**Kick-off: arc welding robot for the hire trade**

A rental firm that hires welding cells to fabrication shops wants a six-axis arc welding robot, delivered as one unit with torch, wire feeder, torch cleaner and its own stand. Its present machines come back with torn hoses, bent torches and wrecked cables. We expect to build 400 a year.

**The work**
- Carry 15 kg at the wrist, with 1.85 m reach.
- Weld at 300 A on fixtures 800 to 1,000 mm high.
- Keep the wire within 1 mm of the taught seam.
- Serve stations round it, with at least 320° of free turn.
- Move the three main joints at 150°/s or more.

**Hire life**
- The unit weighs no more than 1,000 kg, the limit of the yard's hoists.
- Its stand fits a floor bay of 2.7 x 1.1 m, on floors up to 25 mm out of level.
- The torch hose may not loop out more than 100 mm from the arm, where clamps catch it.
- Weld spatter and grinding dust are constant. Hirers will drive the arm into its limits.
- A fitter with hand tools replaces the main cable set on site within one shift.
- With the drives off, each joint can be released by itself to free a trapped person (ISO 10218-1).

**What it plugs into**
The firm keeps its control cabinets: 400 V motor supplies and 24 V on a 32-pole, 16 A connector of size 16 B, and data with a small 24 V supply on a 12-pole M22 connector. Welding source and wire drum are also theirs.

**Money and means**
The selling price is to be €45,000 without the cabinet and welding source. We are a machine-building shop. We can't grind gear teeth, and large welded frames don't fit our mill.

**Design reasoning**

**What 15 kg at full stretch asks of the joints**

The shoulder is the hardest case. I estimate 30 kg for the lower arm, 43 kg for the elbow with the feeder, 20 kg for the forearm and 5 kg for the wrist. With the arm level, 30 x 0.45 + 43 x 0.95 + 20 x 1.35 + 5 x 1.70 + 15 x 1.89 = 118 kg·m, or about 1,160 N·m. A cycloidal reducer rated at 1,225 N·m would carry that with 6% in hand, too little to trust to estimated masses. Its ratio is 145, and the motor's 11 N·m gives 1,595 N·m before losses.

The elbow needs about 290 N·m and has 412. With the load's centre 50 mm beyond the flange, axis 5 needs 15 x 9.81 x 0.185 = 27 N·m and has 45. With the wrist bent square, that load puts the same 27 N·m on axis 4, which has 75. Axis 6 has 15 N·m, enough for 15 kg held 100 mm off its axis.

Axis 1 lifts nothing, but it swings some 190 kg·m². Its 980 N·m gives 5.2 rad/s², so 150°/s takes half a second.

**Where the weight may sit**

The shoulder's small margin decides the materials. Base and frame don't load axis 2, so they are ductile iron. The castings beyond them are aluminium A356. Ten kilograms more in the lower arm would cost 10 x 9.81 x 0.45 = 44 N·m, over half the margin.

A linkage could move the 6.2 kg elbow motor down to the shoulder and save 6.2 x 9.81 x 0.9 = 55 N·m. It would also put extra pivots in the spatter and shorten the backward swing. The motor stays on axis 3, under a cover.

The links are 900 mm from shoulder to elbow, then 150 mm up and 786 mm forward to the wrist. Reach is 150 + 900 + √(786² + 150²) = 1,850 mm.

**Keeping the torch hose off the clamps**

A hose slung outside the forearm is cheap and easy to change, but it is what the hirers tear off. I run the 28 mm hose through the middle of axis 4, in a 50 mm bore, then beside a one-sided forearm and through the 48 mm bore of the tool flange. A forked wrist would hold the tilt axis at both ends, but would shut the hose's bend between two drums. One side is enough here: a crossed roller bearing of 60 x 90 mm carries the tilt. With the tilt axis upright, the load's 27 N·m put 2 x 27/0.074 = 730 N on its 74 mm roller circle, against a rating of 24.3 kN.

The hose needs slack for ±120° of tilt, so it rises in a 60 mm bow. It ends on a rotary joint in the torch, and axes 4 and 6 don't twist it.

**Seven cables through the turning joint**

A motor on axis 1 would block the middle. It stands 144 mm behind the axis instead and drives a centre gear 2 to 1 ahead of a hollow 65 to 1 reducer. A fixed tube of 54 mm bore then carries all seven cables. Below it they lie in a loose turn that takes the rotation.

The welding supplies cross axis 1 in a separate 58 mm conduit, away from the motor cables. Near the negative stop the conduit wraps round the lower arm.

**Wrist gears without tooth grinding**

A hollow reducer on axis 4 would have little play, but another one works against the €45,000. Two spur stages give 119/17 x 123/17 = 50.7 to 1, and 1.6 N·m from the motor becomes 81 N·m before losses. The pinions are hardened. The wheels stay at 300 HB and are hobbed last, on their ground bores, because hardened teeth would distort and we can't grind them.

Each mesh has 0.06 mm of play. With the torch square to the forearm, its tip lies 477 mm from axis 4. The large wheel's radius is 74.4 mm, so its mesh gives 0.06/74.4 x 477 = 0.38 mm there. The first stage adds 0.08 and axis 6 about 0.15. The forearm's one-sided weight holds the flanks of axis 4 together in most poses.

Axis 5 uses a bought hypoid set of 75 to 1, and axis 6 one of 10 to 1 followed by a mitre pair and spur gears. The tilt bracket hangs on eight M5 screws on a 49 mm circle. They grip with about 8 x 10 kN x 0.1 x 0.0245 m = 196 N·m, against a peak of 110. Two dowels back them up.

**Twelve castings at 400 a year**

Base, frame and lower arm are hollow and undercut. Sand cores make these shapes; a die could not release them in one piece, and twelve dies would weigh on the price. The castings get 1.5° or more of draft on most walls, and about 3 mm of stock where they are machined.

Shafts and gears are turned from 42CrMo4. Flat steel parts are laser-cut, the thickest plasma-cut. Motors, reducers, hypoid sets, bearings, torch, feeder and cleaner are bought. The torch is rated at 350 A and has a collision mount.

**A stand that doesn't sway**

On a fixture 800 mm high, welding with axis 6 upright puts the wrist near 1,280 mm. The pedestal sets the shoulder at 1,475 mm, so √(1,700² − 198²) + 150 = 1,838 mm of the reach is still usable.

A 200 mm square tube with 10 mm walls would be strong enough. Under the 1,800 N·m to which the controller holds the shoulder's ramps it would tilt 0.14 mrad, which is 0.26 mm at full reach, a quarter of what the wire may stray. A box of 434 x 410 mm in the same plate moves about 0.03 mm, before allowing for its windows.

The weldment doesn't fit the mill. Its 30 mm top therefore stays as rolled, the robot stands on three machined soles, and one jig guides the tapping and reaming after welding.

The skid is made of 100 x 150 mm hollow section on eight feet. Each M20 levelling bolt has 32 mm between its head and its nut. Slings pass through the 30 mm gap under the beams. Slung from so low, the tall unit can topple; it needs lifting points above its centre of gravity, which has to be worked out.

**When a hirer runs it into the stops**

Axes 2, 3 and 5 end on rubber buffers, 2° beyond their working range. A fixed stop on axis 1 would cost part of the turn, so a pin hangs on a pivot and swings 17° either way. This gives ±182°.

Six buttons on the base each release one brake from a 24 V rail that no stop switches off. Diodes keep the other five brakes shut. Each button lies 7.5 mm deep in a well, so nobody leans on it. With its brake open the shoulder or elbow would drop, so timers on the release board cut each press of these two buttons to a short pulse, its length to be set by tests at full load. Someone caught under the arm would still take each drop, so a sign beside the buttons tells helpers to sling the arm from a hoist first.

A power cut would leave the buttons dead. A 24 V battery therefore hangs on the back of the pedestal, on four threaded holes that the service arm leaves free. Helpers pull the cabinet's power plug and put the battery's in its place, which feeds the buttons alone. An electric hoist is dead in a power cut too, so the arm must then be slung from a hand chain hoist. One button passes 2 A at most, so 3.4 Ah would last 3.4/2 = 1.7 hours. So fast a discharge leaves about 60% of that, and age takes a fifth of the rest: 1.7 x 0.6 x 0.8 = 0.8 hours of pressing. The yard charges the battery before each hire.

**Changing the cables on site**

At the elbow the main cable set ends in two round plugs, 33 mm across. They pass through the 54 mm tube and the frame's 48 mm bore, the 11 mm cable's plug first because the other cable's 16 mm would leave too little room, then screw onto a junction block in the elbow. The rubber bushes are slit and go on afterwards. The connector cover draws out 200 mm and brings clamp, boards and the 3.6 V backup battery with it.

**Order of building**

The first reducer joins frame and base on the bench, and this unit goes onto the pedestal. Motor 1, the shoulder reducer, the conduit's arm, motor 2 and the lower arm follow. The elbow is built complete, with the bearings of axis 4 preloaded by a nut, and then hung on the arm. Forearm, wrist, cables, covers, feeder and torch come next, the release battery and the service arm with the torch cleaner last. Drilled dots across each joint mark zero.

**Check against the brief**

- 15 kg: not shown yet at the shoulder, which has 6% in hand on estimated masses. The parts must be weighed; if they use that up, the arm must get lighter or the reducer larger.
- Reach 1.85 m: met. At 800 mm fixture height, 1.84 m is usable.
- 300 A: met, torch rated at 350 A.
- Wire within 1 mm: to be tested. Play in axes 4 and 6 alone can take 0.6 mm; what the reducers of the other axes add at full reach has to be worked out first.
- 320° of free turn: met by axis 1, 330°, but the arm must rise over the 1,555 mm hook post on the left. We have to ask the firm whether it accepts that; if not, the post must be moved or shortened. Beyond −150° the controller holds axis 2 between −20° and +60°, clear of the conduit.
- 150°/s: to be tested. Axis 2 then needs 3,625 rpm, above the 3,040 rpm at which its motor gives full power, and axes 1 and 3 also run a little above theirs. Axis 2 has 3,500/2.62 = 1,340 N·m there before losses, and losses above 13% would leave less than the 1,160 N·m it lifts. The motors' top speeds, and the torque motor 2 can give for a short time at that speed, must be confirmed before release.
- 1,000 kg: open. The estimate is 903 kg, lifting points and axis 4's stops come on top, and the first unit must go on the scales. Lifting the unit without the risk of toppling is missed.
- Floor bay: met by the stand, 2,376 x 920 mm over caps and feet. Conduit and supply plugs reach farther back, more than 1.2 m up.
- 25 mm out of level: met, 32 mm.
- Hose within 100 mm: with the wrist straight its far side lies about 70 mm from the forearm; the ends of tilt are to be tested.
- Spatter, dust and runs into the stops of axes 1, 2, 3 and 5: to be tested. Axis 1's steel pin has no rubber, so whether pin and lug bear the 0.5 x 190 x 2.62² = 650 J of a run at 150°/s must be calculated beforehand. Runs of axis 4 past its limits: missed.
- Cable change in a shift: to be tested.
- Single-joint release: met, in a power cut from the battery on the stand. The pulses for shoulder and elbow are to be tested at full load.
- Cabinet connectors: met, sizes 16 B and M22.
- €45,000: not costed, which must be done before release. Sand castings, spur gears on axis 4, unground teeth and the unmilled pedestal serve it.

Some weak spots remain. Axis 1's bearings may see 2,400 of their permitted 2,450 N·m, and only because the controller limits axis 2's ramps to 1,800 N·m. If the weighed masses give more, the ramps must be lowered. Axes 4 and 6 have no mechanical stops, so a control fault on axis 4 could tear the wrist's leads. Axis 4 must get stops that catch it before the leads draw tight, which may cost a few degrees of turn. Their place and the blow they must take have to be worked out. The conduit has an estimated 65 mm to spare at the negative stop. Far forward, the arm can reach its own skid and pedestal, so the controller bars both and the release battery, with 50 mm round them, to everything beyond the shoulder. The castings' machined rims need deburring by hand.

Still missing from the model that follows:

- Before release: lifting points, the length of the buttons' pulses, the motors' top speeds and axis 2's torque at speed, stops on axis 4, weighed masses, the reducers' play, the blow on axis 1's pin, the firm's answer on the hook post, the cost.

design.py (build123d, millimetres) builds the pieces and their assembly, and ends with product, the parts list, where each made piece names the folder of its shop programs. Its other words: bodies: what moves as one, the first standing still; joins: how the copies of a body hold; joints: a tree, each at 0 in the pose drawn; stops: copies that meet at the end of a range; couples: gears, screws, belts and cables; followers: pushed along until they touch; cables: drawn only; order: each copy with the way it comes from, and how far; show: about six seconds of the product at work; stands: false if it is held, hung or bolted down; mounted: what a wall, door or bench holds; pushed: stays until it is moved on; yearly: how many are made in a year; spec: the ratings, loads, sizes and flows of such a product; drives: what moves each axis; tools: tool points with their payload; tolerances: datums, sizes and fits that matter, by piece. Part 1 of 6:

FILE: design.py
"""Six-axis hollow-wrist arc welding robot, 15 kg and 1.85 m, with torch, wire feeder, pedestal and skid."""
import functools
import math
from typing import NamedTuple

from build123d import *


RIGHT, LEFT, BACK, FRONT, UP, DOWN = (1, 0, 0), (-1, 0, 0), (0, 1, 0), (0, -1, 0), (0, 0, 1), (0, 0, -1)
CUT = Mode.SUBTRACT


def facing(way, point=(0, 0, 0)):
    """The place at a point whose z looks that way."""
    return Plane(point, x_dir=BACK if abs(Vector(way).X) > 0.9 else RIGHT, z_dir=way).location


def polar(radius, angle, centre=(0, 0)):
    return centre[0] + radius * math.cos(math.radians(angle)), centre[1] + radius * math.sin(math.radians(angle))


def swung(u, v, angle, centre=(0, 0)):
    """Where a point of a link lies when the link has turned about its centre."""
    return polar(v, angle + 90, polar(u, angle, centre))


def circle(diameter, count, start=0, centre=(0, 0)):
    return [polar(diameter / 2, start + 360 * k / count, centre) for k in range(count)]


def grid(us, vs):
    return [(u, v) for u in us for v in vs]


def rect(u0, u1, v0, v1, radius=0):
    return [(u0, v0, radius), (u1, v0, radius), (u1, v1, radius), (u0, v1, radius)]


def spot(way, level, u, v):
    """A point at a level on the axis of that way; u and v are the other two of x, y, z."""
    return Vector(level, u, v) if way[0] else Vector(u, level, v) if way[1] else Vector(u, v, level)


class Screws(NamedTuple):
    """A set of screws: the tapped face lies at level on the link, and the heads bear a grip further along way."""
    d: int
    length: int
    grip: float
    link: Location
    way: tuple
    level: float
    points: list

    def places(self, lift=0.0, seen_from=Location()):
        return [seen_from.inverse() * self.link * facing(self.way, spot(self.way, self.level, *p)) * Pos(0, 0, lift) for p in self.points]


class Motor(NamedTuple):
    side: int
    length: int
    flange: int
    spigot: int
    bolt_circle: int
    screw: int
    shaft: int
    shaft_length: int

    @property
    def seal(self):
        return self.spigot + 2 * CORD


class Gear(NamedTuple):
    module: float
    teeth: int
    start: float
    end: float
    backlash: float

    @property
    def tip(self):
        return self.module * (self.teeth + 2) / 2


def centres(a, b):
    return a.module * (a.teeth + b.teeth) / 2


def raceway(radius, start, end):
    return [(radius, start), (radius + 4, (3 * start + end) / 4), (radius + 4, (start + 3 * end) / 4), (radius, end)]


def dowels(link, way, level, points):
    """A set of dowels that stand half in each side of a joint."""
    return Screws(*DOWEL, DOWEL[1] / 2, link, way, level, points)


def washed(screws):
    """The same screws, with a washer under each head."""
    return screws._replace(grip=screws.grip + WASHER[screws.d][2])


def pilot(d):
    """The radius of a spigot that centres in a bore of that diameter."""
    return (d - PILOT_PLAY) / 2


# ---------------------------------------------------------------- Sizes
# Outlines are corners (u, v, radius). Turned profiles are corners (radius, level, chamfer), with levels measured on their link.

# Threads to ISO 261, clearance holes to ISO 273, heads to ISO 4762 and ISO 4017, keys to DIN 6885
PITCH = {3: 0.5, 4: 0.7, 5: 0.8, 6: 1, 8: 1.25, 10: 1.5, 12: 1.75, 14: 1.5, 16: 2, 20: 2.5}  # M14 is the oil plugs' fine thread
TAP_DRILL = {3: 2.5, 4: 3.3, 5: 4.2, 6: 5, 8: 6.8, 10: 8.5, 12: 10.2, 14: 12.5, 16: 14, 20: 17.5}
CLEARANCE = {3: 3.4, 4: 4.5, 5: 5.5, 6: 6.6, 8: 9, 10: 11, 12: 13.5, 16: 17.5}
HEAD = {3: 5.5, 4: 7, 5: 8.5, 6: 10, 8: 13, 10: 16, 12: 18, 16: 24}
SOCKET = {3: 2.5, 4: 3, 5: 4, 6: 5, 8: 6, 10: 8, 12: 10, 16: 14}
HEXAGON = {12: (18, 7.5), 16: (24, 10), 20: (30, 12.5)}
KEY = {9: (3, 3), 12: (4, 4), 15: (5, 5), 19: (6, 6), 24: (8, 7), 56: (4, 4), 70: (8, 7)}  # shaft: width, height; the hollow shafts take low keys
STOCK, DRAFT, BLEND, ROUNDING, LEAD_IN, GASKET, FLAT, KEY_ROOM = 3, 1.5, 8, 5, 0.5, 1, 0.5, 0.2
PLAY, PILOT_PLAY, TIGHT = 0.04, 0.12, 0.04  # on diameters; journals drawn at their bearing's size are ground to k5
BACKLASH, WHEEL_BACKLASH, PINION_BACKLASH, BEVEL_BACKLASH = 0.12, 0.02, 0.04, 0.01  # what comes off each gear's teeth: ahead of a reducer, in the spur pairs of axes 4 and 6, and in the ground mitre pair
SHIM, FRONT_WARM_FIT, REAR_WARM_FIT = 0.5, 0.06, 0.05  # the middle size of the shims that set a mesh; the bearings of axis 4 go so tight into warmed aluminium that they still hold 50 K above the room
WASHER = {5: (5.3, 10, 1), 6: (6.4, 12, 1.6), 8: (8.4, 16, 1.6)}  # ISO 7089, 300 HV: under a screw of class 12.9 they press on a casting with less than 220 MPa
EDGE_BREAK, HAND_HOLE = 0.5, 50  # plates too large to tumble have their cut edges ground, also in holes over this size
SEAL_LEAD_IN, SEAL_LEAD_ANGLE = 4, 20  # of a bore that an O-ring enters
DOWEL, PRESSURE = (6, 16), math.radians(20)
DOWEL_SLIP = 6.05  # reamed in a piece that goes onto two round dowels
DIAMOND_SHANK, DIAMOND_ENDS = DOWEL[0] + TIGHT / 4, (-9, 8.7)  # a diamond pin's m6 shank is pressed to the floor of its hole, and its head ends just short of the other floor
DIAMOND_HEAD, DIAMOND_LAND, DIAMOND_WIDTH = 5.98, 1, 4.4  # the head bears on two lands, and so takes up 0.06 each way in the distance of its hole
NIP, END_FLOAT = 0.05, 0.2  # the screws close the nip once a crossed roller bearing's ring is gripped; it is faced to the ring's measured width
GASKET_SHEET, SPACER = 1.5, {4: 8, 6: 12}  # closed-cell foam, squeezed by a third down to a shim ring DIN 988 on each screw
CORD, GROOVE, OVERSIZE = 2, (2.7, 1.5), 1.03  # O-rings, width and depth of their grooves (25% squeeze), and rubber bushes over their bores

# Cables, over their sheaths
MAIN_CABLE, ELBOW_CABLE, WRIST_CABLE, POWER_TRUNK = 14, 10, 7, 16
MAIN_SIGNAL, ARM_SIGNAL, SIGNAL_TRUNK, EARTH_LEAD, WRIST_SLEEVE = 6, 5, 11, 4, 18

# Axes
MOUNT_HEIGHT = 1030
SHOULDER_AHEAD, SHOULDER_HEIGHT, LOWER_ARM, ELBOW_RISE, UPPER_ARM, FLANGE_AHEAD = 150, 445, 900, 150, 786, 135
FLOOR = Location()
FOOT = Pos(0, 0, MOUNT_HEIGHT)
SHOULDER = FOOT * Pos(0, -SHOULDER_AHEAD, SHOULDER_HEIGHT)
ELBOW = SHOULDER * Pos(0, 0, LOWER_ARM)
WRIST = ELBOW * Pos(0, -UPPER_ARM, ELBOW_RISE)
ALONG_X, ALONG_Y = facing(RIGHT), facing(BACK)

# Servomotors
MAIN_MOTOR = Motor(126, 268, 14, 110, 145, 8, 24, 58)
ELBOW_MOTOR = Motor(96, 205, 12, 80, 110, 6, 19, 36)
ROLL_MOTOR = Motor(70, 135, 8, 50, 80, 5, 14, 28)
WRIST_MOTOR = Motor(50, 170, 6, 30, 56, 4, 9, 20)
SHAFT_SCREWS = {motor: Screws(*size, FLOOR, UP, motor.shaft_length, [(0, 0)]) for motor, size in ((MAIN_MOTOR, (8, 55, 40)), (ELBOW_MOTOR, (6, 35, 22)))}  # the input pinions slide onto the keyed shafts, so no press loads a motor's bearings; these screws clamp them to the shafts' ends, in centre holes DIN 332 D
LEAD_CLAMP, LEAD_CLAMP_WIDTH, LEAD_WAYS = rect(63, 83, -31, 31, 2), 14, [(MAIN_CABLE, (72, 20)), (MAIN_SIGNAL, (72, -20))]  # on the side of each main motor
LEAD_CLAMP_SCREW = Screws(4, 30, 20, FLOOR, RIGHT, MAIN_MOTOR.side / 2, [(0, -176)])

# Base
BASE_PARTING, BASE_TOP, BASE_CEILING, REDUCER_1_SEAT = 6, 141, 112, 138
BELL = [(0, BASE_PARTING), (215, BASE_PARTING), (209, 85, 120), (190, 128, 16), (0, 128)]
BELL_ROOM = [(0, -30), (201, -30), (201, BASE_PARTING), (195, 82, 100), (181, 114, 10), (110, 114, 10), (100, BASE_CEILING - STOCK, 10), (0, BASE_CEILING - STOCK)]
BASE_BOSS = [(0, 120), (101, 120), (99, BASE_TOP + STOCK), (0, BASE_TOP + STOCK)]
FOOT_ANGLES, FOOT_CIRCLE, FOOT_THICK, FOOT_SPOT, FOOT_WASHER = (-90, 30, 150), 480, 35, 36, (17, 30, 3)
FOOT_ROWS = [(BASE_PARTING, 275, 61), (38, 273, 59), (139, 190, 53)]  # level, reach, half width
FOOT_SOLE, FOOT_POCKET = rect(206, 270, -38, 38, 14), rect(168, 320, -42, 42, 32)
BOTTOM_D, BOTTOM_MOUTH, BOTTOM_THICK, BOTTOM_NOTCH = 2 * BELL[1][0], 2 * BELL_ROOM[1][0], 2, rect(200, 240, -44, 44, 6)
BOTTOM_SCREWS = Screws(4, 8, BOTTOM_THICK + GASKET, FOOT, DOWN, BASE_PARTING, [polar(radius, a + turn) for a in FOOT_ANGLES for radius, turn in ((180, 0), (208, 40), (208, 80))])
RIB, RIB_TOP, RIB_ANGLES = rect(90, 194, -12, 12, 5), 139, (-48, -27, -6, 186, 207, 228)
BOX_BACK, BOX_TOP, BOX_HALF = 283, 185, 163
BOX_SIDE = [(90, 0), (300, 0), (300, BOX_TOP), (198, BOX_TOP, 20), (146, 124), (90, 124)]
PIN_SWEEP = [(0, 130), (186, 130, 8), (214, 200), (0, 200)]
BOX_ROOM = [(120, 20, 8), (268, 20, 8), (268, 160, 8), (218, 160, 8), (196, 110, 12), (120, 110, 8)]
BOX_MOUTH = rect(-120, 120, 36, 144, 16)
BASE_COVER, BASE_COVER_DEPTH, COVER_WALL = rect(-146, 146, 22, 158, 8), 77, 4.5
BASE_COVER_SCREWS = Screws(6, 20, 12, FOOT, BACK, BOX_BACK, grid((-136, 136), (32, 148)))
FOOT_BOLTS = Screws(16, 65, FOOT_THICK, FOOT, UP, 0, [polar(FOOT_CIRCLE / 2, a) for a in FOOT_ANGLES])
GUIDE_SLEEVE, GUIDED_FEET = (17, 22, 20), FOOT_BOLTS._replace(points=FOOT_BOLTS.points[1:])  # two sleeves round the rear bolts locate the robot
STOP_LUG, MARK_PAD, MARK_PAD_TOP = [(120, 146, 25.5), (178, 150, 8)], rect(170, 208, -2, 26, 4), 114  # level, front and half width of the lug that ends axis 1
DRAIN_ANGLE, DRAIN_LEVEL, DRAIN_WELL, DRAIN_WELL_D = FOOT_ANGLES[2], 126, 46, 8  # gearbox 1 drains through drillings in the casting into a foot's pocket, so no oil enters the electrical bay
DRAIN_PORT = Screws(14, 12, 1, FOOT * Rot(Z=DRAIN_ANGLE), RIGHT, 169, [(0, DRAIN_LEVEL)])
DRAIN_DEPTH = DRAIN_PORT.level - DRAIN_WELL + 5
LIMIT_HOLES = Screws(10, 10, 0, FOOT, UP, RIB_TOP, [polar(172, a) for a in RIB_ANGLES])  # for stops that narrow the range of axis 1
PANEL = BOX_BACK + BASE_COVER_DEPTH
PANEL_INSIDE, PANEL_BOSS, PANEL_BOSS_D = PANEL - 6, PANEL - 14, 12
POWER_PLUG, POWER_WINDOW, POWER_PLUG_DEPTH, SIGNAL_PLUG = (88, 90), (36, 86), 22, (32, 112)
RELEASE_BUTTONS, BUTTON_DEPTH, BUTTON_PIN, BUTTON_PINS = grid((20, 40), (42, 62, 82)), 20, 1, circle(5, 2)  # one for each brake
RELEASE_BOARD, RELEASE_BOARD_AT, RELEASE_PLUGS = (56, 66, 1.6), (37, 64), {"supply": (19, 18), "brakes": (19, -14)}  # the six buttons carry it
RELEASE_POINTS, BUTTON_PIN_HOLE = [(x - RELEASE_BOARD_AT[0], z - RELEASE_BOARD_AT[1]) for x, z in RELEASE_BUTTONS], BUTTON_PIN + 0.2
POWER_PLUG_SCREWS = Screws(4, 12, 5, FOOT, BACK, PANEL, grid((POWER_PLUG[0] - 16, POWER_PLUG[0] + 16), (POWER_PLUG[1] - 51.5, POWER_PLUG[1] + 51.5)))  # size 16 B housing, 103 x 32
BOARD, BOARD_AT, BOARD_HOLE, BOARD_HOLES, BOARD_LIFT = (120, 84, 1.6), (-54, 90), 3.2, grid((-55, 55), (-37, 37)), 15
BOARD_PLUGS = {"supply": (44, 14), "battery": (44, -12), "resolver 1": (-36, -32), "resolver 2": (-12, -32), "resolvers 3 to 6": (24, -32)}
BOARD_POINTS = [(BOARD_AT[0] + u, BOARD_AT[1] + v) for u, v in BOARD_HOLES]
BOARD_POSTS = Screws(3, 6, 0, FOOT, FRONT, PANEL_BOSS, BOARD_POINTS)
BOARD_SCREWS = Screws(3, 6, BOARD[2], FOOT, FRONT, PANEL_BOSS - BOARD_LIFT, BOARD_POINTS)
BATTERY_SCREWS = Screws(4, 10, 3, FOOT, FRONT, PANEL_BOSS, grid((120,), (62, 118)))
BUTTON_GUARD, BUTTON_GUARD_THICK, BUTTON_WELL = rect(-4, 64, 30, 94, 4), 12, 17  # each button lies 7.5 deep in a well that only a fingertip enters, ISO 10218-1 5.13
BUTTON_GUARD_SCREWS = Screws(4, 20, BUTTON_GUARD_THICK, FOOT, BACK, PANEL, [(2, 72), (58, 52)])
RELEASE_SIGN, RELEASE_SIGN_THICK = rect(-112, -12, 50, 130, 4), 1  # beside the buttons
# The harness is clamped to a bracket on the cover. The cover draws out 200 on the slack loop, and brings clamp, plugs, boards and battery into the open
HARNESS_BRACKET, HARNESS_BRACKET_THICK, HARNESS_BRACKET_WIDTH = [(PANEL_BOSS, 92), (PANEL_BOSS, 40), (148, 40)], 4, 88  # outer corners of its section
HARNESS_BRACKET_SCREWS = Screws(5, 12, HARNESS_BRACKET_THICK, FOOT, FRONT, PANEL_BOSS, grid((BOARD_AT[0] - 30, BOARD_AT[0] + 30), (62, 82)))
HARNESS_CLAMP, HARNESS_CLAMP_BORE, HARNESS_CLAMP_PITCH, HARNESS_CLAMP_AT = (86, 30, 58), 48, 66, (BOARD_AT[0], 165)
HARNESS_CLAMP_SCREWS = Screws(6, 55, 48, FOOT, UP, HARNESS_BRACKET[1][1] + HARNESS_BRACKET_THICK, circle(HARNESS_CLAMP_PITCH, 2, 0, HARNESS_CLAMP_AT))

# Axis 1: hollow cycloidal reducer behind a spur stage
FRAME_SEAT, CARRIER_1, CASE_1, SLEEVE_1_TOP, RATIO_1 = 175, 176, 200, 258, 65
REDUCER_1_CARRIER = [(52, REDUCER_1_SEAT), (pilot(CARRIER_1), REDUCER_1_SEAT, 1), *raceway(pilot(CARRIER_1), 170, 210), (pilot(CARRIER_1), 240), (41, 240), (41, 170.1), (46.1, 170.1), (46.1, 159.9), (41, 159.9), (41, 149)]
REDUCER_1_CASE = [(CARRIER_1 / 2, 145), (CASE_1 / 2, 145, 1), (CASE_1 / 2, 155), (122, 155, 1), (122, FRAME_SEAT), (pilot(CASE_1), FRAME_SEAT), (pilot(CASE_1), 240, 1), (CARRIER_1 / 2, 240),
                  *raceway(CARRIER_1 / 2, 210, 170)]
REDUCER_1_INPUT = [(33, 160), (46, 160), (46, 170), (40.9, 170), (40.9, 242), (52, 242), (52, SLEEVE_1_TOP, 0.5), (33, SLEEVE_1_TOP)]
CARRIER_1_SCREWS = Screws(12, 45, REDUCER_1_SEAT - BASE_CEILING, FOOT, DOWN, REDUCER_1_SEAT, circle(140, 8, DRAIN_ANGLE + 22.5))
CASE_1_SCREWS = Screws(10, 40, 20, FOOT, DOWN, FRAME_SEAT, circle(222, 12, 15))
CARRIER_1_SEAL, CASE_1_SEAL = (110, REDUCER_1_SEAT + GROOVE[1] / 2), (CASE_1 - 2 * GROOVE[1], FRAME_SEAT + 8)  # bore and level of each O-ring
CENTRE_GEAR, PINION_1 = Gear(2, 96, 256, 278, BACKLASH), Gear(2, 48, 255, 279, BACKLASH)
MOTOR_1_BEHIND, MOTOR_1_SEAT = centres(CENTRE_GEAR, PINION_1), 320
CENTRE_GEAR_PROFILE = [(33, SLEEVE_1_TOP), (52, SLEEVE_1_TOP), (52, CENTRE_GEAR.start, 0.5), (CENTRE_GEAR.tip, CENTRE_GEAR.start), (CENTRE_GEAR.tip, CENTRE_GEAR.end), (80, CENTRE_GEAR.end), (76, 268), (33, 268)]
CENTRE_GEAR_SCREWS = Screws(6, 20, 10, FOOT, UP, SLEEVE_1_TOP, circle(88, 6))
PINION_1_PROFILE = [(12, PINION_1.start, 0.5), (PINION_1.tip, PINION_1.start), (PINION_1.tip, PINION_1.end), (23, PINION_1.end), (23, 300, 1), (12, 300, 0.5)]
PINION_1_LOCK = 290
TUBE_D, TUBE_BORE, TUBE_COLLAR, FRAME_CEILING, FRAME_TOP, SEAL_60 = 60, 54, 76, 286, 305, (60, 80, 8)
TUBE_TOP, TUBE_GLAND = FRAME_CEILING + 10, (262, 274)  # a gland hangs from the frame into the tube; between these levels it grips the bundle and shuts the base
TUBE_WAYS = [(MAIN_CABLE, (-8, 13)), (MAIN_SIGNAL, (4, 18)), (MAIN_CABLE, (12, 7)), (MAIN_SIGNAL, (19, -4)), (POWER_TRUNK, (-3, -4)), (SIGNAL_TRUNK, (10, -13)), (EARTH_LEAD, (-18, 0))]  # diameter and place of each cable in the bundle
CABLE_TUBE = [(TUBE_BORE / 2, BASE_CEILING - 4, 1), (34, BASE_CEILING - 4, 0.5), (34, BASE_CEILING), (31 + TIGHT, BASE_CEILING), (31 + TIGHT, REDUCER_1_SEAT - 2), (30.15, REDUCER_1_SEAT + 1), (TUBE_D / 2, REDUCER_1_SEAT + 1), (TUBE_D / 2, TUBE_TOP, 1), (TUBE_BORE / 2, TUBE_TOP, 1)]

# Turning frame
DRUM_LEFT, DRUM_RIGHT, DRUM_RELIEF, MOTOR_2_DROP, WEB_FACE = -87, 15, 244, 18, -55
DRUM_CENTRE = (-SHOULDER_AHEAD, SHOULDER_HEIGHT)
TURRET = [(0, FRAME_SEAT - STOCK), (132, FRAME_SEAT - STOCK), (142, 188, 12), (142, 276, 30), (100, 300, 50), (48, 302), (42, FRAME_TOP), (0, FRAME_TOP)]
DRUM = [(0, DRUM_LEFT - STOCK), (122, DRUM_LEFT - STOCK), (125, 0), (124.5, 8, 6), (102, DRUM_RIGHT + STOCK), (0, DRUM_RIGHT + STOCK)]
NECK_ROWS = [(232, -52, 52, -208, -70, 28), (250, -59, 59, -225, -68, 35), (275, -63, 63, -241, -66, 40), (320, -60, 44, -251, -72, 34), (365, -54, 12, -259, -76, 16), (410, -48, 8, -264, -80, 12)]  # level, x0, x1, y0, y1, radius
NECK_DRAFT = [(-100, 220), (100, 220), (100, 234.5), (0, 232.5), (-100, 234.5)]
WEB = [(-150, 270), (72, 270), (62, 428, 40), (-34, 512, 40), (-150, 512)]
RANGE_2, RANGE_3, OVERRUN = (-95, 155), (-180, 75), 2  # each buffer meets its stop flat, so many degrees beyond the range
BUFFER_HALF, LUG_2_HALF, LUG_3_HALF = 22, 13, 16
STOP_FACES_2 = [[swung(side * (LUG_2_HALF + 2 * BUFFER_HALF), along, end - side * OVERRUN, DRUM_CENTRE) for along in (112, 182)] for side, end in zip((1, -1), RANGE_2)]
STOP_BOSS, STOP_BOSS_FACE = [(*corner, 7) for corner in (*STOP_FACES_2[1], (-16, 256), *STOP_FACES_2[0][::-1], (-84, 338))], -128
SUMP = [(316, rect(-46, 2, -222, -92, 12)), (372, rect(-42, -16, -222, -92, 10))]  # of gearbox 2, in the neck
MOTOR_1_BLOCK = [(76, 241, 6), (211, 241, 22), (211, MOTOR_1_SEAT + STOCK + 2, 4), (76, MOTOR_1_SEAT + STOCK + 2, 4)]
ZERO_MARK = rect(-172, -128, 555, 582, 6)
HARNESS_WAY, HARNESS_BORE, SPARE_WAY, SPARE_BORE, SPARE_DEPTH = (-44, 326), 48, (10, 384), 62, 9
GRIP_WAYS = [(POWER_TRUNK, (9, 8)), (SIGNAL_TRUNK, (-8, 0)), (EARTH_LEAD, (-5, 14))]  # diameter and place of each cable in the frame's bore
WEB_PLATE = [(-18, 308, 4), (56, 308, 6), (52, 424, 30), (-10, 482, 8), (-20, 474, 4), (-22, 410, 60), (-46, 356, 4), (-18, 340, 10)]
WEB_PLATE_SCREWS = Screws(6, 12, 2, FOOT, RIGHT, WEB_FACE, [(44, 338), (16, 438), (-8, 462), (-8, 336)])
FRAME_CLAMP, FRAME_CLAMP_FACE = (44, 270), -146
FRAME_CLAMP_SCREWS = Screws(6, 55, 44, FOOT, LEFT, FRAME_CLAMP_FACE, circle(54, 2, 90, FRAME_CLAMP))
FRAME_PLUGS = [Screws(14, 12, 0, FOOT, way, level, [point]) for way, level, point in ((RIGHT, 141, (0, 256)), (LEFT, -141, (0, 226)), (RIGHT, DRUM_RIGHT, (-150, 532)), (LEFT, -57, (-212, 324)))]
FILL_PLUGS = [Screws(14, 12, 0, FOOT, RIGHT, level, [point]) for level, point in ((66, (158, 284)), (DRUM_RIGHT, (-234, 470)))]  # gearboxes 1 and 2 are filled to the lips of these holes, over their spur gears
NECK_SLOT, NECK_SLOT_FLOOR = rect(-10, 10, 274, 318, 5.5), -226
NECK_HOLES = Screws(8, 10, 0, FOOT, FRONT, -228, grid((-30, 30), (268,)))  # for the calibration tool
# The stop pin hangs on a pivot in the frame's nose. The base's lug swings it against the side of its pocket, so that axis 1 ends 2 degrees past half a turn each way
PIN_AHEAD, PIVOT_HEIGHT, PIN_RADIUS, PIN_SWING = 172, 285, 18, 17
STOP_PIN = [(0, -130), (PIN_RADIUS, -130, 2), (PIN_RADIUS, 14, 3), (0, 14)]
PIVOT, PIVOT_EYE, PIVOT_FLOOR = (14, 80), 14.2, -140
PIN_POCKET = [(PIVOT_HEIGHT - drop, max(drop, 17) * math.tan(math.radians(PIN_SWING)) + PIN_RADIUS / math.cos(math.radians(PIN_SWING))) for drop in (-21, 17, 60)]  # level, half length
MOTOR_1_SCREWS = Screws(8, 30, MAIN_MOTOR.flange, FOOT, UP, MOTOR_1_SEAT, circle(MAIN_MOTOR.bolt_circle, 4, 45, (0, MOTOR_1_BEHIND)))
MOTOR_2_SCREWS = Screws(8, 30, MAIN_MOTOR.flange, SHOULDER, RIGHT, DRUM_RIGHT, circle(MAIN_MOTOR.bolt_circle, 4, 45, (0, -MOTOR_2_DROP)))

# Axes 2 and 3: cycloidal reducers with their own main bearings and lip seals
ARM_SEAT_2, CARRIER_2, CASE_2, RATIO_2 = -152, 160, 176, 145
REDUCER_2_CASE = [(CARRIER_2 / 2, -147), (110, -147, 2), (110, DRUM_LEFT, 4), (pilot(CASE_2), DRUM_LEFT), (pilot(CASE_2), -67, 1), (CARRIER_2 / 2, -67), *raceway(CARRIER_2 / 2, -90, -126)]
REDUCER_2_CARRIER = [(0, ARM_SEAT_2), (pilot(CARRIER_2), ARM_SEAT_2, 1), *raceway(pilot(CARRIER_2), -126, -90), (pilot(CARRIER_2), -68), (34, -68), (34, -94), (0, -94)]
REDUCER_2_INPUT = [(4.5, -43), (4.5, -83), (7, -83), (7, -92), (15, -92, 1), (15, -56), (21, -50), (21, 2, 1), (MAIN_MOTOR.shaft / 2 + PLAY / 4, 2, 0.5), (MAIN_MOTOR.shaft / 2 + PLAY / 4, -43)]
CASE_2_SCREWS = Screws(10, 65, 47, SHOULDER, LEFT, DRUM_LEFT, circle(198, 12, 15))
ARM_SEAT_3, CARRIER_3, CASE_3, EAR_LEFT, EAR_RIGHT, RATIO_3 = -134, 116, 128, -101, -45, 126
REDUCER_3_CASE = [(CARRIER_3 / 2, -128), (82, -128, 1.5), (82, EAR_LEFT), (pilot(CASE_3), EAR_LEFT), (pilot(CASE_3), -76, 1), (CARRIER_3 / 2, -76), *raceway(CARRIER_3 / 2, -102, -122)]
REDUCER_3_CARRIER = [(0, ARM_SEAT_3), (pilot(CARRIER_3), ARM_SEAT_3, 1), *raceway(pilot(CARRIER_3), -122, -102), (pilot(CARRIER_3), -77), (17.5, -77), (17.5, -92), (11, -92), (11, -112), (0, -112)]
REDUCER_3_INPUT = [(3.3, -81), (3.3, -103), (5.5, -103), (5.5, -110), (10, -110, 1), (10, -90), (16.5, -86), (16.5, -52, 1), (ELBOW_MOTOR.shaft / 2 + PLAY / 4, -52, 0.5), (ELBOW_MOTOR.shaft / 2 + PLAY / 4, -81)]
CASE_3_SCREWS = Screws(6, 35, 20, ELBOW, LEFT, EAR_LEFT, circle(147, 12, 15))
CASE_2_SEAL, CASE_3_SEAL = (CASE_2 - 2 * GROOVE[1], DRUM_LEFT + 8), (CASE_3 - 2 * GROOVE[1], EAR_LEFT + 8)
MOTOR_3_SCREWS = Screws(6, 20, ELBOW_MOTOR.flange, ELBOW, RIGHT, EAR_RIGHT, circle(ELBOW_MOTOR.bolt_circle, 4, 45))

# Lower arm
ARM_PARTING, ARM_WALL, HUB_PLATE, WASHER_THICK = -185, 9, 22, 3
ARM_ROWS = [(0, 97, -224, -102), (225, 90, -225, -105), (450, 83, -225, -112), (675, 75, -225, -120), (900, 66, -214, -126)]  # level, half depth, outer x, inner x
HUB_2_FACE, HUB_3_FACE, CAP_2, CAP_3 = -222, -212, (160, 12), (110, 10)
HUB_2 = [(0, -146), (100, -146), (102, ARM_PARTING), (89, -202, 12), (87, -227), (0, -227)]
HUB_3 = [(0, -128), (67, -128), (70, ARM_PARTING), (69, -200, 20), (61, -222), (0, -222)]
LEDGE_2, LEDGE_3 = -135, -158
RELIEF_2 = [(0, -149.5), (118, -149.5, 4), (121, LEDGE_2 + STOCK), (197, LEDGE_2 + STOCK, 4), (206, -90), (0, -90)]
RELIEF_3 = [(0, LEDGE_3 + STOCK), (150, LEDGE_3 + STOCK, 4), (160, -100), (0, -100)]
ARM_2_SCREWS = Screws(10, 40, HUB_PLATE + WASHER_THICK, SHOULDER, LEFT, ARM_SEAT_2, circle(128, 12, 15))
HUB_3_PLATE = 32
ARM_3_SCREWS = Screws(10, 50, HUB_3_PLATE + WASHER_THICK, ELBOW, LEFT, ARM_SEAT_3, circle(84, 8, 22.5))
HUB_DOWELS = [dowels(SHOULDER, LEFT, ARM_SEAT_2, [(64, 0)]), dowels(ELBOW, LEFT, ARM_SEAT_3, [(42, 0)])]  # diamond pins clock the arm on its spigots
HUB_EYES = [(100, 50), (60, 24)]  # cored recess and hole of each hub
SHARED_WASHER, ELBOW_WASHER = (106, 150), (64, 103)
WINDOW, WINDOW_LEVELS, WINDOW_SEATS, CAP_RIM, CAP_DEPTH = rect(-24, 24, -35, 35, 14), (458, 616), (-116, -121), 4, 11
BUFFER, BUFFER_THICK = [(-14, -26, 6), (14, -26, 6), (BUFFER_HALF, -18, 6), (BUFFER_HALF, 24, 6), (-BUFFER_HALF, 24, 6), (-BUFFER_HALF, -18, 6)], 40
CAP_WALL, CAP_BARB, CAP_BARB_DEPTH = 2, 0.8, 7.5
BUFFER_SLEEVE = (12, 18, 2, 0.5)  # diameter, flange, its thickness, and how far it presses into the rubber
BUFFER_2_SCREWS = Screws(8, 40, 28, SHOULDER, RIGHT, LEDGE_2, circle(2 * (LUG_2_HALF + BUFFER_HALF), 2, 180, (0, 156)))
BUFFER_3_SCREWS = Screws(8, 40, 28, ELBOW, RIGHT, LEDGE_3, circle(2 * (LUG_3_HALF + BUFFER_HALF), 2, 180, (0, -106)))
# A lug between each pair of buffers takes the blow, and the screws only keep the rubber in place
BUFFER_LUGS = [(LEDGE_2, rect(-LUG_2_HALF - STOCK, LUG_2_HALF + STOCK, 132, 212, 4)), (LEDGE_3, rect(-LUG_3_HALF - STOCK, LUG_3_HALF + STOCK, 738, 814, 4))]
LUG_HEIGHT, BUFFER_SEAT = 38, rect(-BUFFER_HALF, BUFFER_HALF, -32, 32, 9)
ARM_OVAL, ARM_OVAL_HOLES = rect(-34, 34, 216, 244, 13), Screws(5, 5, 0, SHOULDER, RIGHT, -101, grid((-18, 0, 18), (230,)))  # for the calibration tool
ARM_PAD, ARM_PAD_FACE = rect(-203, -143, 243, 305, 8), -94
ARM_PAD_HOLES = Screws(8, 8, 0, SHOULDER, FRONT, ARM_PAD_FACE, [(-193, 276), (-173, 272), (-153, 276)])
CLAMP, CLAMP_BORE, CLAMP_PITCH, CLAMP_FACE, CLAMP_LEVELS = (72, 32, 44), 36, 54, -229, (210, 630)
ARM_CLAMP_SCREWS = Screws(6, 100, 2 * CLAMP[2], SHOULDER, LEFT, CLAMP_FACE, grid((-CLAMP_PITCH / 2, CLAMP_PITCH / 2), CLAMP_LEVELS))
STRAP, STRAPS = (40, 26), [((-260, -14, 775), (-0.25, -0.25, 1)), ((-255, 3, 146), (0.15, -0.1, 1)), ((-296, 0, 680), UP), ((-296, 0, 160), UP)]  # middle and direction of each hook-and-loop strap round the bundles

# Elbow housing
SEAM, APRON_FACE, GEARBOX_FACE, GEARBOX_FLOOR, REAR_BOSS_FACE, KEEL_FACE = -58, -96, -175, -78, -41, -116
AXIS_4_CENTRE = (0, ELBOW_RISE)
GEARBOX = [(-95, 9, 30), (143, 9, 22), (143, 152, 60), (108, 241, 36), (-95, 241, 42)]
GEAR_ROOM = [(-66, 92, 20), (-66, 48, 20), (-24, 22, 30), (84, 22, 30), (122, 80, 24), (114, 134, 30), (70, 233, 40), (-36, 233, 70), (-83, 184, 70), (-83, 116, 40)]
APRON_ROWS = [(SEAM, -94, 183, -112, 142, 24), (-68, -93, 181, -111, 140, 24), (APRON_FACE, -88, 138, -98, 132, 24)]
EAR = [(97, -97, 95), (97, 97, 95), (-40, 101, 10), (SEAM, 128), (-132, 112, 14), (-132, 36, 14), (-100, 8, 20), (-92, -62, 60), (SEAM, -101)]
EAR_DRAFT = [(-106, SEAM), (-103.5, 100), (-43, 100), (-40, SEAM), (-43, -140), (-104, -140)]
MOTOR_3_WALL, EAR_PORTS = -65, -67
EAR_ROOM = [(0, -110), (61, -110), (61, -75), (82, -74, 6), (82, -60, 6), (69, -60), (62, MOTOR_3_WALL), (37, MOTOR_3_WALL), (37, -36), (0, -36)]
MOTOR_3_SPOT = rect(-57, 57, -57, 57, 38)
KEEL = rect(22, 118, KEEL_FACE - STOCK - 1, -80, 6)
ELBOW_COVER_BACK = 98
ELBOW_COVER_MOUTH = [(-38, -112, 10), (183, -112, 24), (183, 142, 24), (53, 142, 10), (53, 96, 10), (-38, 96, 10)]
ELBOW_COVER_END = [(-34, -66, 10), (177, -66, 24), (177, 138, 24), (57, 138, 10), (57, 92, 10), (-34, 92, 10)]
ELBOW_COVER_SCREWS = Screws(6, 20, 10, ELBOW, BACK, SEAM, [(165, 127), (168, 66), (165, -96), (-22, -101)])
ELBOW_COVES = [rect(155, 200, 117, 160, 9), rect(158, 200, 56, 76, 9), rect(155, 200, -130, -86, 9), rect(-60, -12, -130, -91, 9)]
STOP_ANGLE, STOP_BLOCK_HEIGHT = 90 - sum(RANGE_3) / 2, 46  # the block's outline is measured from axis 3, outward along its middle
STOP_BLOCK_SIDE = [*(swung(along, -LUG_3_HALF - 2 * BUFFER_HALF, 270 - STOP_ANGLE - RANGE_3[1] - OVERRUN) for along in (76, 128)), (135, 42)]
STOP_BLOCK_OUTLINE = [(u, side * v, 4) for side in (-1, 1) for u, v in STOP_BLOCK_SIDE[::-side]]
STOP_BLOCK_SCREWS = Screws(10, 50, 34, ELBOW, LEFT, EAR_LEFT, [swung(114, v, STOP_ANGLE) for v in (-18, 18)])
STOP_BLOCK_DOWELS = dowels(ELBOW, LEFT, EAR_LEFT, [swung(122, v, STOP_ANGLE) for v in (-38, 38)])
SIDE_PADS, SIDE_PAD_D = [Screws(8, 10, 0, ELBOW, RIGHT, x, [(-110, z)]) for x, z in ((130, 168), (114, 208))], 24  # for equipment
FLUTES, FLUTE_END = [(146, 40), (146, 128), (125, 207)], -154
HARNESS_INLETS, INLET_BORE = grid((-15, 22, 59), (-68,)), 28
INLET_PLATE, INLET_SCREWS = rect(-78, 88, -92, -30, 8), Screws(6, 12, 3, ELBOW, FRONT, APRON_FACE, grid((-69, 79), (-83, -39)))
# The harness ends in two plugs, which pass through the panel's window, the cable tube and the frame's bore; the wrist's harness has a third. They screw onto the sockets of a potted block,
# from which five tails go to the plugs of motors 3 and 4 and the lamp
JUNCTION, JUNCTION_SCREWS = rect(-30, 150, -84, -52, 3), Screws(4, 35, 24, ELBOW, BACK, SEAM, grid((3.5, 130), (-79,)))
JUNCTION_BACK, JUNCTION_TOP = SEAM + JUNCTION_SCREWS.grip, JUNCTION[2][1]
PLUG_THREAD, PLUG_PITCH, PLUG_D, PLUG_MOUTH, SOCKET_END, PLUG_END = 27, 1.5, 33, -101, -111, -141
TAIL_GLANDS = [(13, BACK, JUNCTION_BACK, (141, -60)), (8, BACK, JUNCTION_BACK, (114, -60)), (9, UP, JUNCTION_TOP, (124, -53)), (7, UP, JUNCTION_TOP, (135, -53)), (6, UP, JUNCTION_TOP, (143, -54))]
ELBOW_CLAMP, LAMP_NOTCH = (-72, 196), 139
ELBOW_PLUGS = [Screws(14, 12, 0, ELBOW, way, level, [point]) for way, level, point in ((RIGHT, 140, (-140, 88)), (LEFT, -92, (-140, 160)), (BACK, 96, (EAR_PORTS, 0)), (DOWN, -98, (EAR_PORTS, 0)))]
ELBOW_CLAMP_SCREWS = Screws(6, 55, CLAMP[2], ELBOW, BACK, SEAM, circle(CLAMP_PITCH, 2, 90, ELBOW_CLAMP))

# Axis 4: two spur stages on a hollow shaft
# Each spur mesh of axes 4 and 6 has 0.06 of play, which 0.08 of runout would close; the warm housing only opens a mesh. Motor 4 is shifted in its seat to set its own
# Only the small pinions are hardened. The wheels stay at 300 HB and are hobbed last, on their ground bores, since the shop grinds no teeth
ROLL_WHEEL, LAY_PINION = Gear(1.25, 119, -162, -142, WHEEL_BACKLASH), Gear(1.25, 17, -164, -140, PINION_BACKLASH)
LAY_WHEEL, PINION_4 = Gear(0.8, 123, -117, -105, WHEEL_BACKLASH), Gear(0.8, 17, -118, -104, PINION_BACKLASH)
LAY_ANGLE, MOTOR_4_ANGLE = -58, 18
LAY_CENTRE = polar(centres(ROLL_WHEEL, LAY_PINION), LAY_ANGLE, AXIS_4_CENTRE)
MOTOR_4_CENTRE = polar(centres(LAY_WHEEL, PINION_4), MOTOR_4_ANGLE, LAY_CENTRE)
# Two angular contact bearings stand back to back against shoulders of gear cover and housing, both in warm fits; the nut behind them preloads them with 1.5 kN
FRONT_BEARING, REAR_BEARING, LAY_BEARING, SEAL_90, SEAL_56 = (80, 100, 10), (60, 78, 10), (12, 28, 8), (90, 110, 12), (56, 85, 8)
FRONT_BEARING_SEAT, REAR_BEARING_SEAT, PRELOAD_NUT, NUT_PITCH = -189, -75, (60, 80, 14), 2
PRELOAD_FACE = REAR_BEARING_SEAT + REAR_BEARING[2]
HOSE_BORE, SHAFT_4_END, SHAFT_4_FLANGE, GEAR_COVER_BOSS, NUT_FACE, LOCK_NUT = 50, -402, 94, -204, -138, (65, 85, 14)
SHAFT_4 = [(HOSE_BORE / 2, SHAFT_4_END, 1), (pilot(SHAFT_4_FLANGE), SHAFT_4_END, 0.5), (pilot(SHAFT_4_FLANGE), -386, 0.5), (31, -386), (31, GEAR_COVER_BOSS), (45, GEAR_COVER_BOSS), (45, FRONT_BEARING_SEAT - 2, 1), (42.5, FRONT_BEARING_SEAT - 2),
           (42.5, FRONT_BEARING_SEAT), (40, FRONT_BEARING_SEAT), (40, -176, 0.5), (35 + TIGHT / 4, -176), (35 + TIGHT / 4, -143, 0.5), (31, -143), (31, -139), (32.5, -139), (32.5, -123.3),
           (31.2, -122), (31.2, GEARBOX_FLOOR), (30 + TIGHT / 8, GEARBOX_FLOOR), (30 + TIGHT / 8, PRELOAD_FACE - 1, 0.5), (28.6, PRELOAD_FACE - 1), (28.6, PRELOAD_FACE + 3), (PRELOAD_NUT[0] / 2 - PLAY / 2, PRELOAD_FACE + 3),
           (PRELOAD_NUT[0] / 2 - PLAY / 2, -52), (SEAL_56[0] / 2, -50), (SEAL_56[0] / 2, REAR_BOSS_FACE + 2, 1), (HOSE_BORE / 2, REAR_BOSS_FACE + 2, 1)]
SHAFT_4_KEY = (-172, -148)
ROLL_WHEEL_PROFILE = [(35, -176, 0.5), (42.5, -176), (42.5, ROLL_WHEEL.start), (ROLL_WHEEL.tip, ROLL_WHEEL.start), (ROLL_WHEEL.tip, ROLL_WHEEL.end), (44, ROLL_WHEEL.end), (44, NUT_FACE), (35, NUT_FACE, 0.5)]
# Layshaft, cross shaft and side shaft get their bearings on the press and slide with them into H7 seats, so no pressing force crosses the balls
LAY_SHAFT = [(0, -183), (6, -183, 0.5), (6, GEARBOX_FACE), (7.5, GEARBOX_FACE), (7.5, LAY_PINION.start), (LAY_PINION.tip, LAY_PINION.start), (LAY_PINION.tip, LAY_PINION.end), (8.9, LAY_PINION.end), (8.9, LAY_WHEEL.start),
             (7.5 + TIGHT / 4, LAY_WHEEL.start), (7.5 + TIGHT / 4, -96), (7.2, -94), (7.2, GEARBOX_FLOOR - END_FLOAT), (6, GEARBOX_FLOOR - END_FLOAT), (6, -70.5, 0.5), (0, -70.5)]
LAY_KEY = (-114, -100)
LAY_WHEEL_PROFILE = [(7.5, LAY_WHEEL.start, 0.5), (LAY_WHEEL.tip, LAY_WHEEL.start), (LAY_WHEEL.tip, LAY_WHEEL.end), (15, LAY_WHEEL.end), (15, -97, 0.5), (7.5, -97, 0.5)]
PINION_4_BORE = ROLL_MOTOR.shaft - 0.75 * TIGHT  # shrunk on; the set screw is a second hold
PINION_4_PROFILE = [(0, PINION_4.start), (PINION_4.tip, PINION_4.start), (PINION_4.tip, PINION_4.end), (5.6, PINION_4.end), (5.6, -92), (13, -89), (13, -66, 0.5), (PINION_4_BORE / 2, -66, 0.5), (PINION_4_BORE / 2, -87), (0, -87)]
PINION_4_LOCK, PINION_4_WAY = -77, 30
MOTOR_4_SEAT, MOTOR_4_PAD, MOTOR_4_FLOAT = SEAM + 2, rect(-36, 36, -36, 36, 8), 0.4
MOTOR_4_SCREWS = Screws(5, 16, ROLL_MOTOR.flange, ELBOW, BACK, MOTOR_4_SEAT, circle(ROLL_MOTOR.bolt_circle, 4, 45, MOTOR_4_CENTRE))

# Gear cover, with the chamber in which the wrist's leads follow the shaft
GEAR_COVER_THICK, CHAMBER_FACE, CHAMBER_FLOOR, CHAMBER_LID = 10, -236, -190, 3
CHAMBER = [(14, 12, 16), (115, 12, 14), (115, 224, 72), (-74, 224, 70), (-74, 112, 40)]
GEAR_COVER_SCREWS = Screws(8, 25, GEAR_COVER_THICK, ELBOW, FRONT, GEARBOX_FACE, [(-76, 213), (-79, 85), (-58, 28), (128, 40), (128, 140)])
GEAR_COVER_DOWELS = [(104, 178), (105, 28)]  # a dowel locates the cover, and a diamond pin under it keeps it from turning
LAMP_BRACKET, LAMP_BRACKET_THICK, LAMP_BRACKET_WIDTH, LAMP_BEHIND = [(0, -10), (0, 48), (-42, 48)], 4, 22, 24  # outer corners of its section
LAMP_SCREW = Screws(8, 30, GEAR_COVER_THICK + LAMP_BRACKET_THICK, ELBOW, FRONT, GEARBOX_FACE, [(93, 222)])
LID_SCREWS = Screws(6, 16, CHAMBER_LID, ELBOW, FRONT, CHAMBER_FACE, [(104, 24), (105, 130), (52, 212)])
GUIDE_SCREWS = Screws(6, 16, 2 * CHAMBER_LID, ELBOW, FRONT, CHAMBER_FACE, [(-22, 67), (20, 23)])
LID_BORE, LID_FACE, CHAMBER_INLET, CHAMBER_INLET_BORE = 116, CHAMBER_FACE - CHAMBER_LID, (HARNESS_INLETS[2][0], -214), 25
# A bush snaps into the lid and runs on into a recess of the forearm: it covers both edges, and makes a labyrinth of the gap
LID_BUSH_BORE, LID_BUSH_BARB, LID_BUSH_END, FOREARM_RECESS = 108, 0.5, -254, (118, 7)
LID_BUSH = [(LID_BUSH_BORE / 2, LID_BUSH_END, 2), (LID_BORE / 2, LID_BUSH_END, 0.5), (LID_BORE / 2, LID_FACE - 8), (64, LID_FACE - 8, 1), (64, LID_FACE), (pilot(LID_BORE), LID_FACE), (pilot(LID_BORE), CHAMBER_FACE + 0.3),
            (LID_BORE / 2 + LID_BUSH_BARB, CHAMBER_FACE + 0.3), (LID_BORE / 2 + LID_BUSH_BARB, CHAMBER_FACE + 1), (LID_BORE / 2 - 1, CHAMBER_FACE + 4), (LID_BUSH_BORE / 2, CHAMBER_FACE + 4, 2)]
HARNESS_GUIDE = [(-68, -52, 3), (34, -52, 3), (34, 24, 6), (-20, 82, 8), (-36, 66, 6), (8, 16, 4), (4, 8, 4), (-52, 36, 6), (-68, 36, 3)]
TIE_HOLES = [(-32, -44), (18, -44)]

# Feeder and its bracket
FEEDER, FEEDER_FLOOR, FEEDER_HEIGHT = rect(-28, 168, 177, 426, 6), 33, 217
CHEEK = [(-96, KEEL_FACE - 3, 2), (-96, -137, 4), (104, -137, 20), (365, -45, 6), (365, -8, 4), (418, -8, 4), (418, FEEDER_FLOOR - 6), (166, FEEDER_FLOOR - 6), (166, 70, 6), (104, 70, 6), (104, -72, 10), (-56, KEEL_FACE - 3, 60)]
CHEEK_LEVELS, BRACKET_THICK = (30, 104), 6
CHEEK_SLOT, CHEEK_HOLES = rect(111, 120, -40, 56, 4), [(26, -118), (62, -108), (296, -28)]
CHEEK_SCREWS = Screws(8, 10, 0, ELBOW, RIGHT, CHEEK_LEVELS[1] + BRACKET_THICK, [(226, 8), (276, 8), (186, -92)])
TONGUE, SHELF, SHELF_WINDOW, SHELF_WAY = rect(CHEEK_LEVELS[0] + BRACKET_THICK, CHEEK_LEVELS[1], -100, 10, 2), rect(-24, 164, 170, 422, 8), rect(42, 98, 226, 380, 16), (70, 272)
KEEL_SCREWS = Screws(8, 30, 15, ELBOW, DOWN, KEEL_FACE, grid((50, 90), (-86, -68)))  # the thick tongue is welded between the cheeks, as far back as they are deep

FEEDER_SCREWS = Screws(6, 16, BRACKET_THICK, ELBOW, DOWN, FEEDER_FLOOR, grid((-8, 148), (200, 400)))
FEEDER_DRIVE_SCREWS = Screws(6, 55, 45, ELBOW, UP, FEEDER_FLOOR + FEEDER_HEIGHT - 45, [(150, 195), (150, 408), (-12, 300)])
UNION_PLATE, UNION_LEVEL, UNIONS = rect(CHEEK_LEVELS[0] + BRACKET_THICK, CHEEK_LEVELS[1], -122, -60, 2), 224, [(56, -106), (84, -106)]

# Forearm, measured from the wrist centre
FOREARM_SEAM, WRIST_JOINT, RING_FACE, FOREARM_END, END_STOCK = 125, 130, 366, 537, 2.5
FOREARM_ROWS = [(WRIST_JOINT + 10, 56, 59, 14), (220, 55, 60, 16), (280, 48, 61.5, 20), (320, 26, 62.5, 32), (345, -16, 63.5, 48), (368, -58, 65, 58), (400, -65, 66, 60), (FOREARM_END + END_STOCK, -67, 69, 62)]  # level, inner x, half height, radius
FOREARM_FLANGE = [(54, -65, 12), (FOREARM_SEAM + STOCK, -67), (FOREARM_SEAM + STOCK, 67), (54, 65, 12)]
HOSE_SCOOP = [(-120, -56), (49, -48, 46), (49, 48, 46), (-120, 56)]
FOREARM_ROOM = [(82, 100), (160, 100), (160, 528), (40, 528), (40, 392, 6), (62, 380, 10), (64, 162, 8), (82, 162, 4)]  # x, y
FOREARM_ROOM_HALF, FOREARM_BORE = 53, 112
RING_SCREWS = Screws(8, 35, UPPER_ARM + SHAFT_4_END - RING_FACE, WRIST, FRONT, UPPER_ARM + SHAFT_4_END, circle(76, 10, 18))
RING_DOWEL = dowels(WRIST, FRONT, RING_SCREWS.level, [(-38, 0)])  # it clocks the forearm
FOREARM_LIP = rect(355, 528, -75, -58, 4)
FOREARM_COVER = [(WRIST_JOINT - 30, -58.5), (FOREARM_END, -68, 22), (FOREARM_END, 68, 22), (WRIST_JOINT - 30, 58.5)]
FOREARM_COVER_TOP, MOTOR_BULGE = 160, rect(138, 302, -36, 36, 10)
FOREARM_GASKET = [(FOREARM_SEAM, -59), (FOREARM_COVER_TOP, -58, 18), (FOREARM_COVER_TOP, 58, 18), (FOREARM_SEAM, 59)]  # it sticks on the cover's end, and shuts the seam to the wrist housing
FOREARM_COVER_SCREWS = Screws(5, 20, 10, WRIST, RIGHT, FOREARM_SEAM, [(142, -61), (142, 61), (386, -55), (386, 55), (514, -57), (514, 57)])
WRIST_SCREWS = Screws(6, 50, 32, WRIST, FRONT, WRIST_JOINT, grid((68,), (-56, 56)) + grid((104,), (-60, 60)))
WRIST_POCKETS = [(rect(x - 11, x + 11, 38, WRIST_JOINT - WRIST_SCREWS.grip, 4.5), z - math.copysign(6.5, z)) for x, z in WRIST_SCREWS.points]  # outline and floor for each head
WRIST_DOWELS = grid((68,), (-30, 30))
P_CLIP_D = WRIST_SLEEVE  # diameter of the cable, pipe or hose that it holds
P_CLIP_W = 12  # width of the steel band
P_CLIP_T = 0.8  # thickness of the band
P_CLIP_LINER = 1.5  # thickness of the rubber under the band
P_CLIP_BEND = 1.5  # inner radius of the upper leg's bend
P_CLIP_HOLE = 5.3  # screw hole
P_CLIP_HX = 16  # from the bundle's axis to the screw
P_CLIP_END = 22  # from the bundle's axis to the legs' end
P_CLIP_RUN = 7.5  # straight rubber on the lower leg
P_CLIP_ARC = 297  # how far the rubber goes round the loop
P_CLIP_WIDE = 14.4  # width over the rubber
CLIP_AT, CLIP_RISE = 350, P_CLIP_D / 2 + P_CLIP_LINER + P_CLIP_T
CLIP_SCREW = Screws(5, 10, 1.8, WRIST, RIGHT, 66, [(CLIP_AT, P_CLIP_HX)])

# Axes 5 and 6: hypoid sets, a bevel pair and a spur pair; both axes share bearing, seal and seal ring
WRIST_FACE, WRIST_END, HYPOID_OFFSET, MOTOR_5_X, MOTOR_6_X, RATIO_5, RATIO_6 = 90, 156, 26, 118, 122, 75, 10
WRIST_DRUM = [(0, WRIST_FACE - STOCK), (55, WRIST_FACE - STOCK), (55, 93), (58, 94, 1.5), (58, 99, 1.5), (55, 100), (54, WRIST_END + STOCK), (0, WRIST_END + STOCK)]
WRIST_ROWS = [(10, 94, 151, 50, 14), (55, 92, 154, 57, 16), (78, 82, 157, 62, 16), (100, 57, 160, 66, 13), (WRIST_JOINT + STOCK, 55, 161, 66, 12)]  # level, x0, x1, half height, radius
SEAL_70, SEAL_55 = (70, 85, 8), (55, 68, 8)
CROSSED_ROLLER_BEARING_D = 60  # bore
CROSSED_ROLLER_BEARING_OD = 90  # outer diameter
CROSSED_ROLLER_BEARING_B = 13  # width
CROSSED_ROLLER_BEARING_PITCH = 74.2  # rollers' circle
CROSSED_ROLLER_BEARING_ROLLER = 4.9  # roller diameter, about
CROSSED_ROLLER_BEARING_SEAM = 90  # diameter at which the split shows
CROSSED_ROLLER = CROSSED_ROLLER_BEARING_D, CROSSED_ROLLER_BEARING_OD, CROSSED_ROLLER_BEARING_B
PINION_BEARING, CROSS_BEARING, BEVEL_BEARING, SIDE_BEARING = (17, 40, 12), (12, 24, 6), (12, 24, 6), (10, 19, 5)
# Each hypoid pinion slides into its H7 bore with its bearings. The front shim sets its mounting distance, the rear one the preload under the cap, and the motor's keyed shaft plugs in
PINION_SEATS, PINION_WAY, PINION_SHIM, WRIST_MOTOR_SEAT = (51, 125), 21, (32.1, 39.9, 1), WRIST_JOINT + 6
PINION_CAP = [(15, PINION_SEATS[1] + PINION_SHIM[2]), (20 - PLAY / 2, PINION_SEATS[1] + PINION_SHIM[2], 0.5), (20 - PLAY / 2, WRIST_JOINT), (34, WRIST_JOINT), (34, WRIST_MOTOR_SEAT), (15, WRIST_MOTOR_SEAT, 0.5)]
PINION_CAP_OUTLINE = [(side * u, side * v, 5) for side in (1, -1) for u, v in ((25, -25), (32.5, -4), (32.5, 4), (25, 25))]
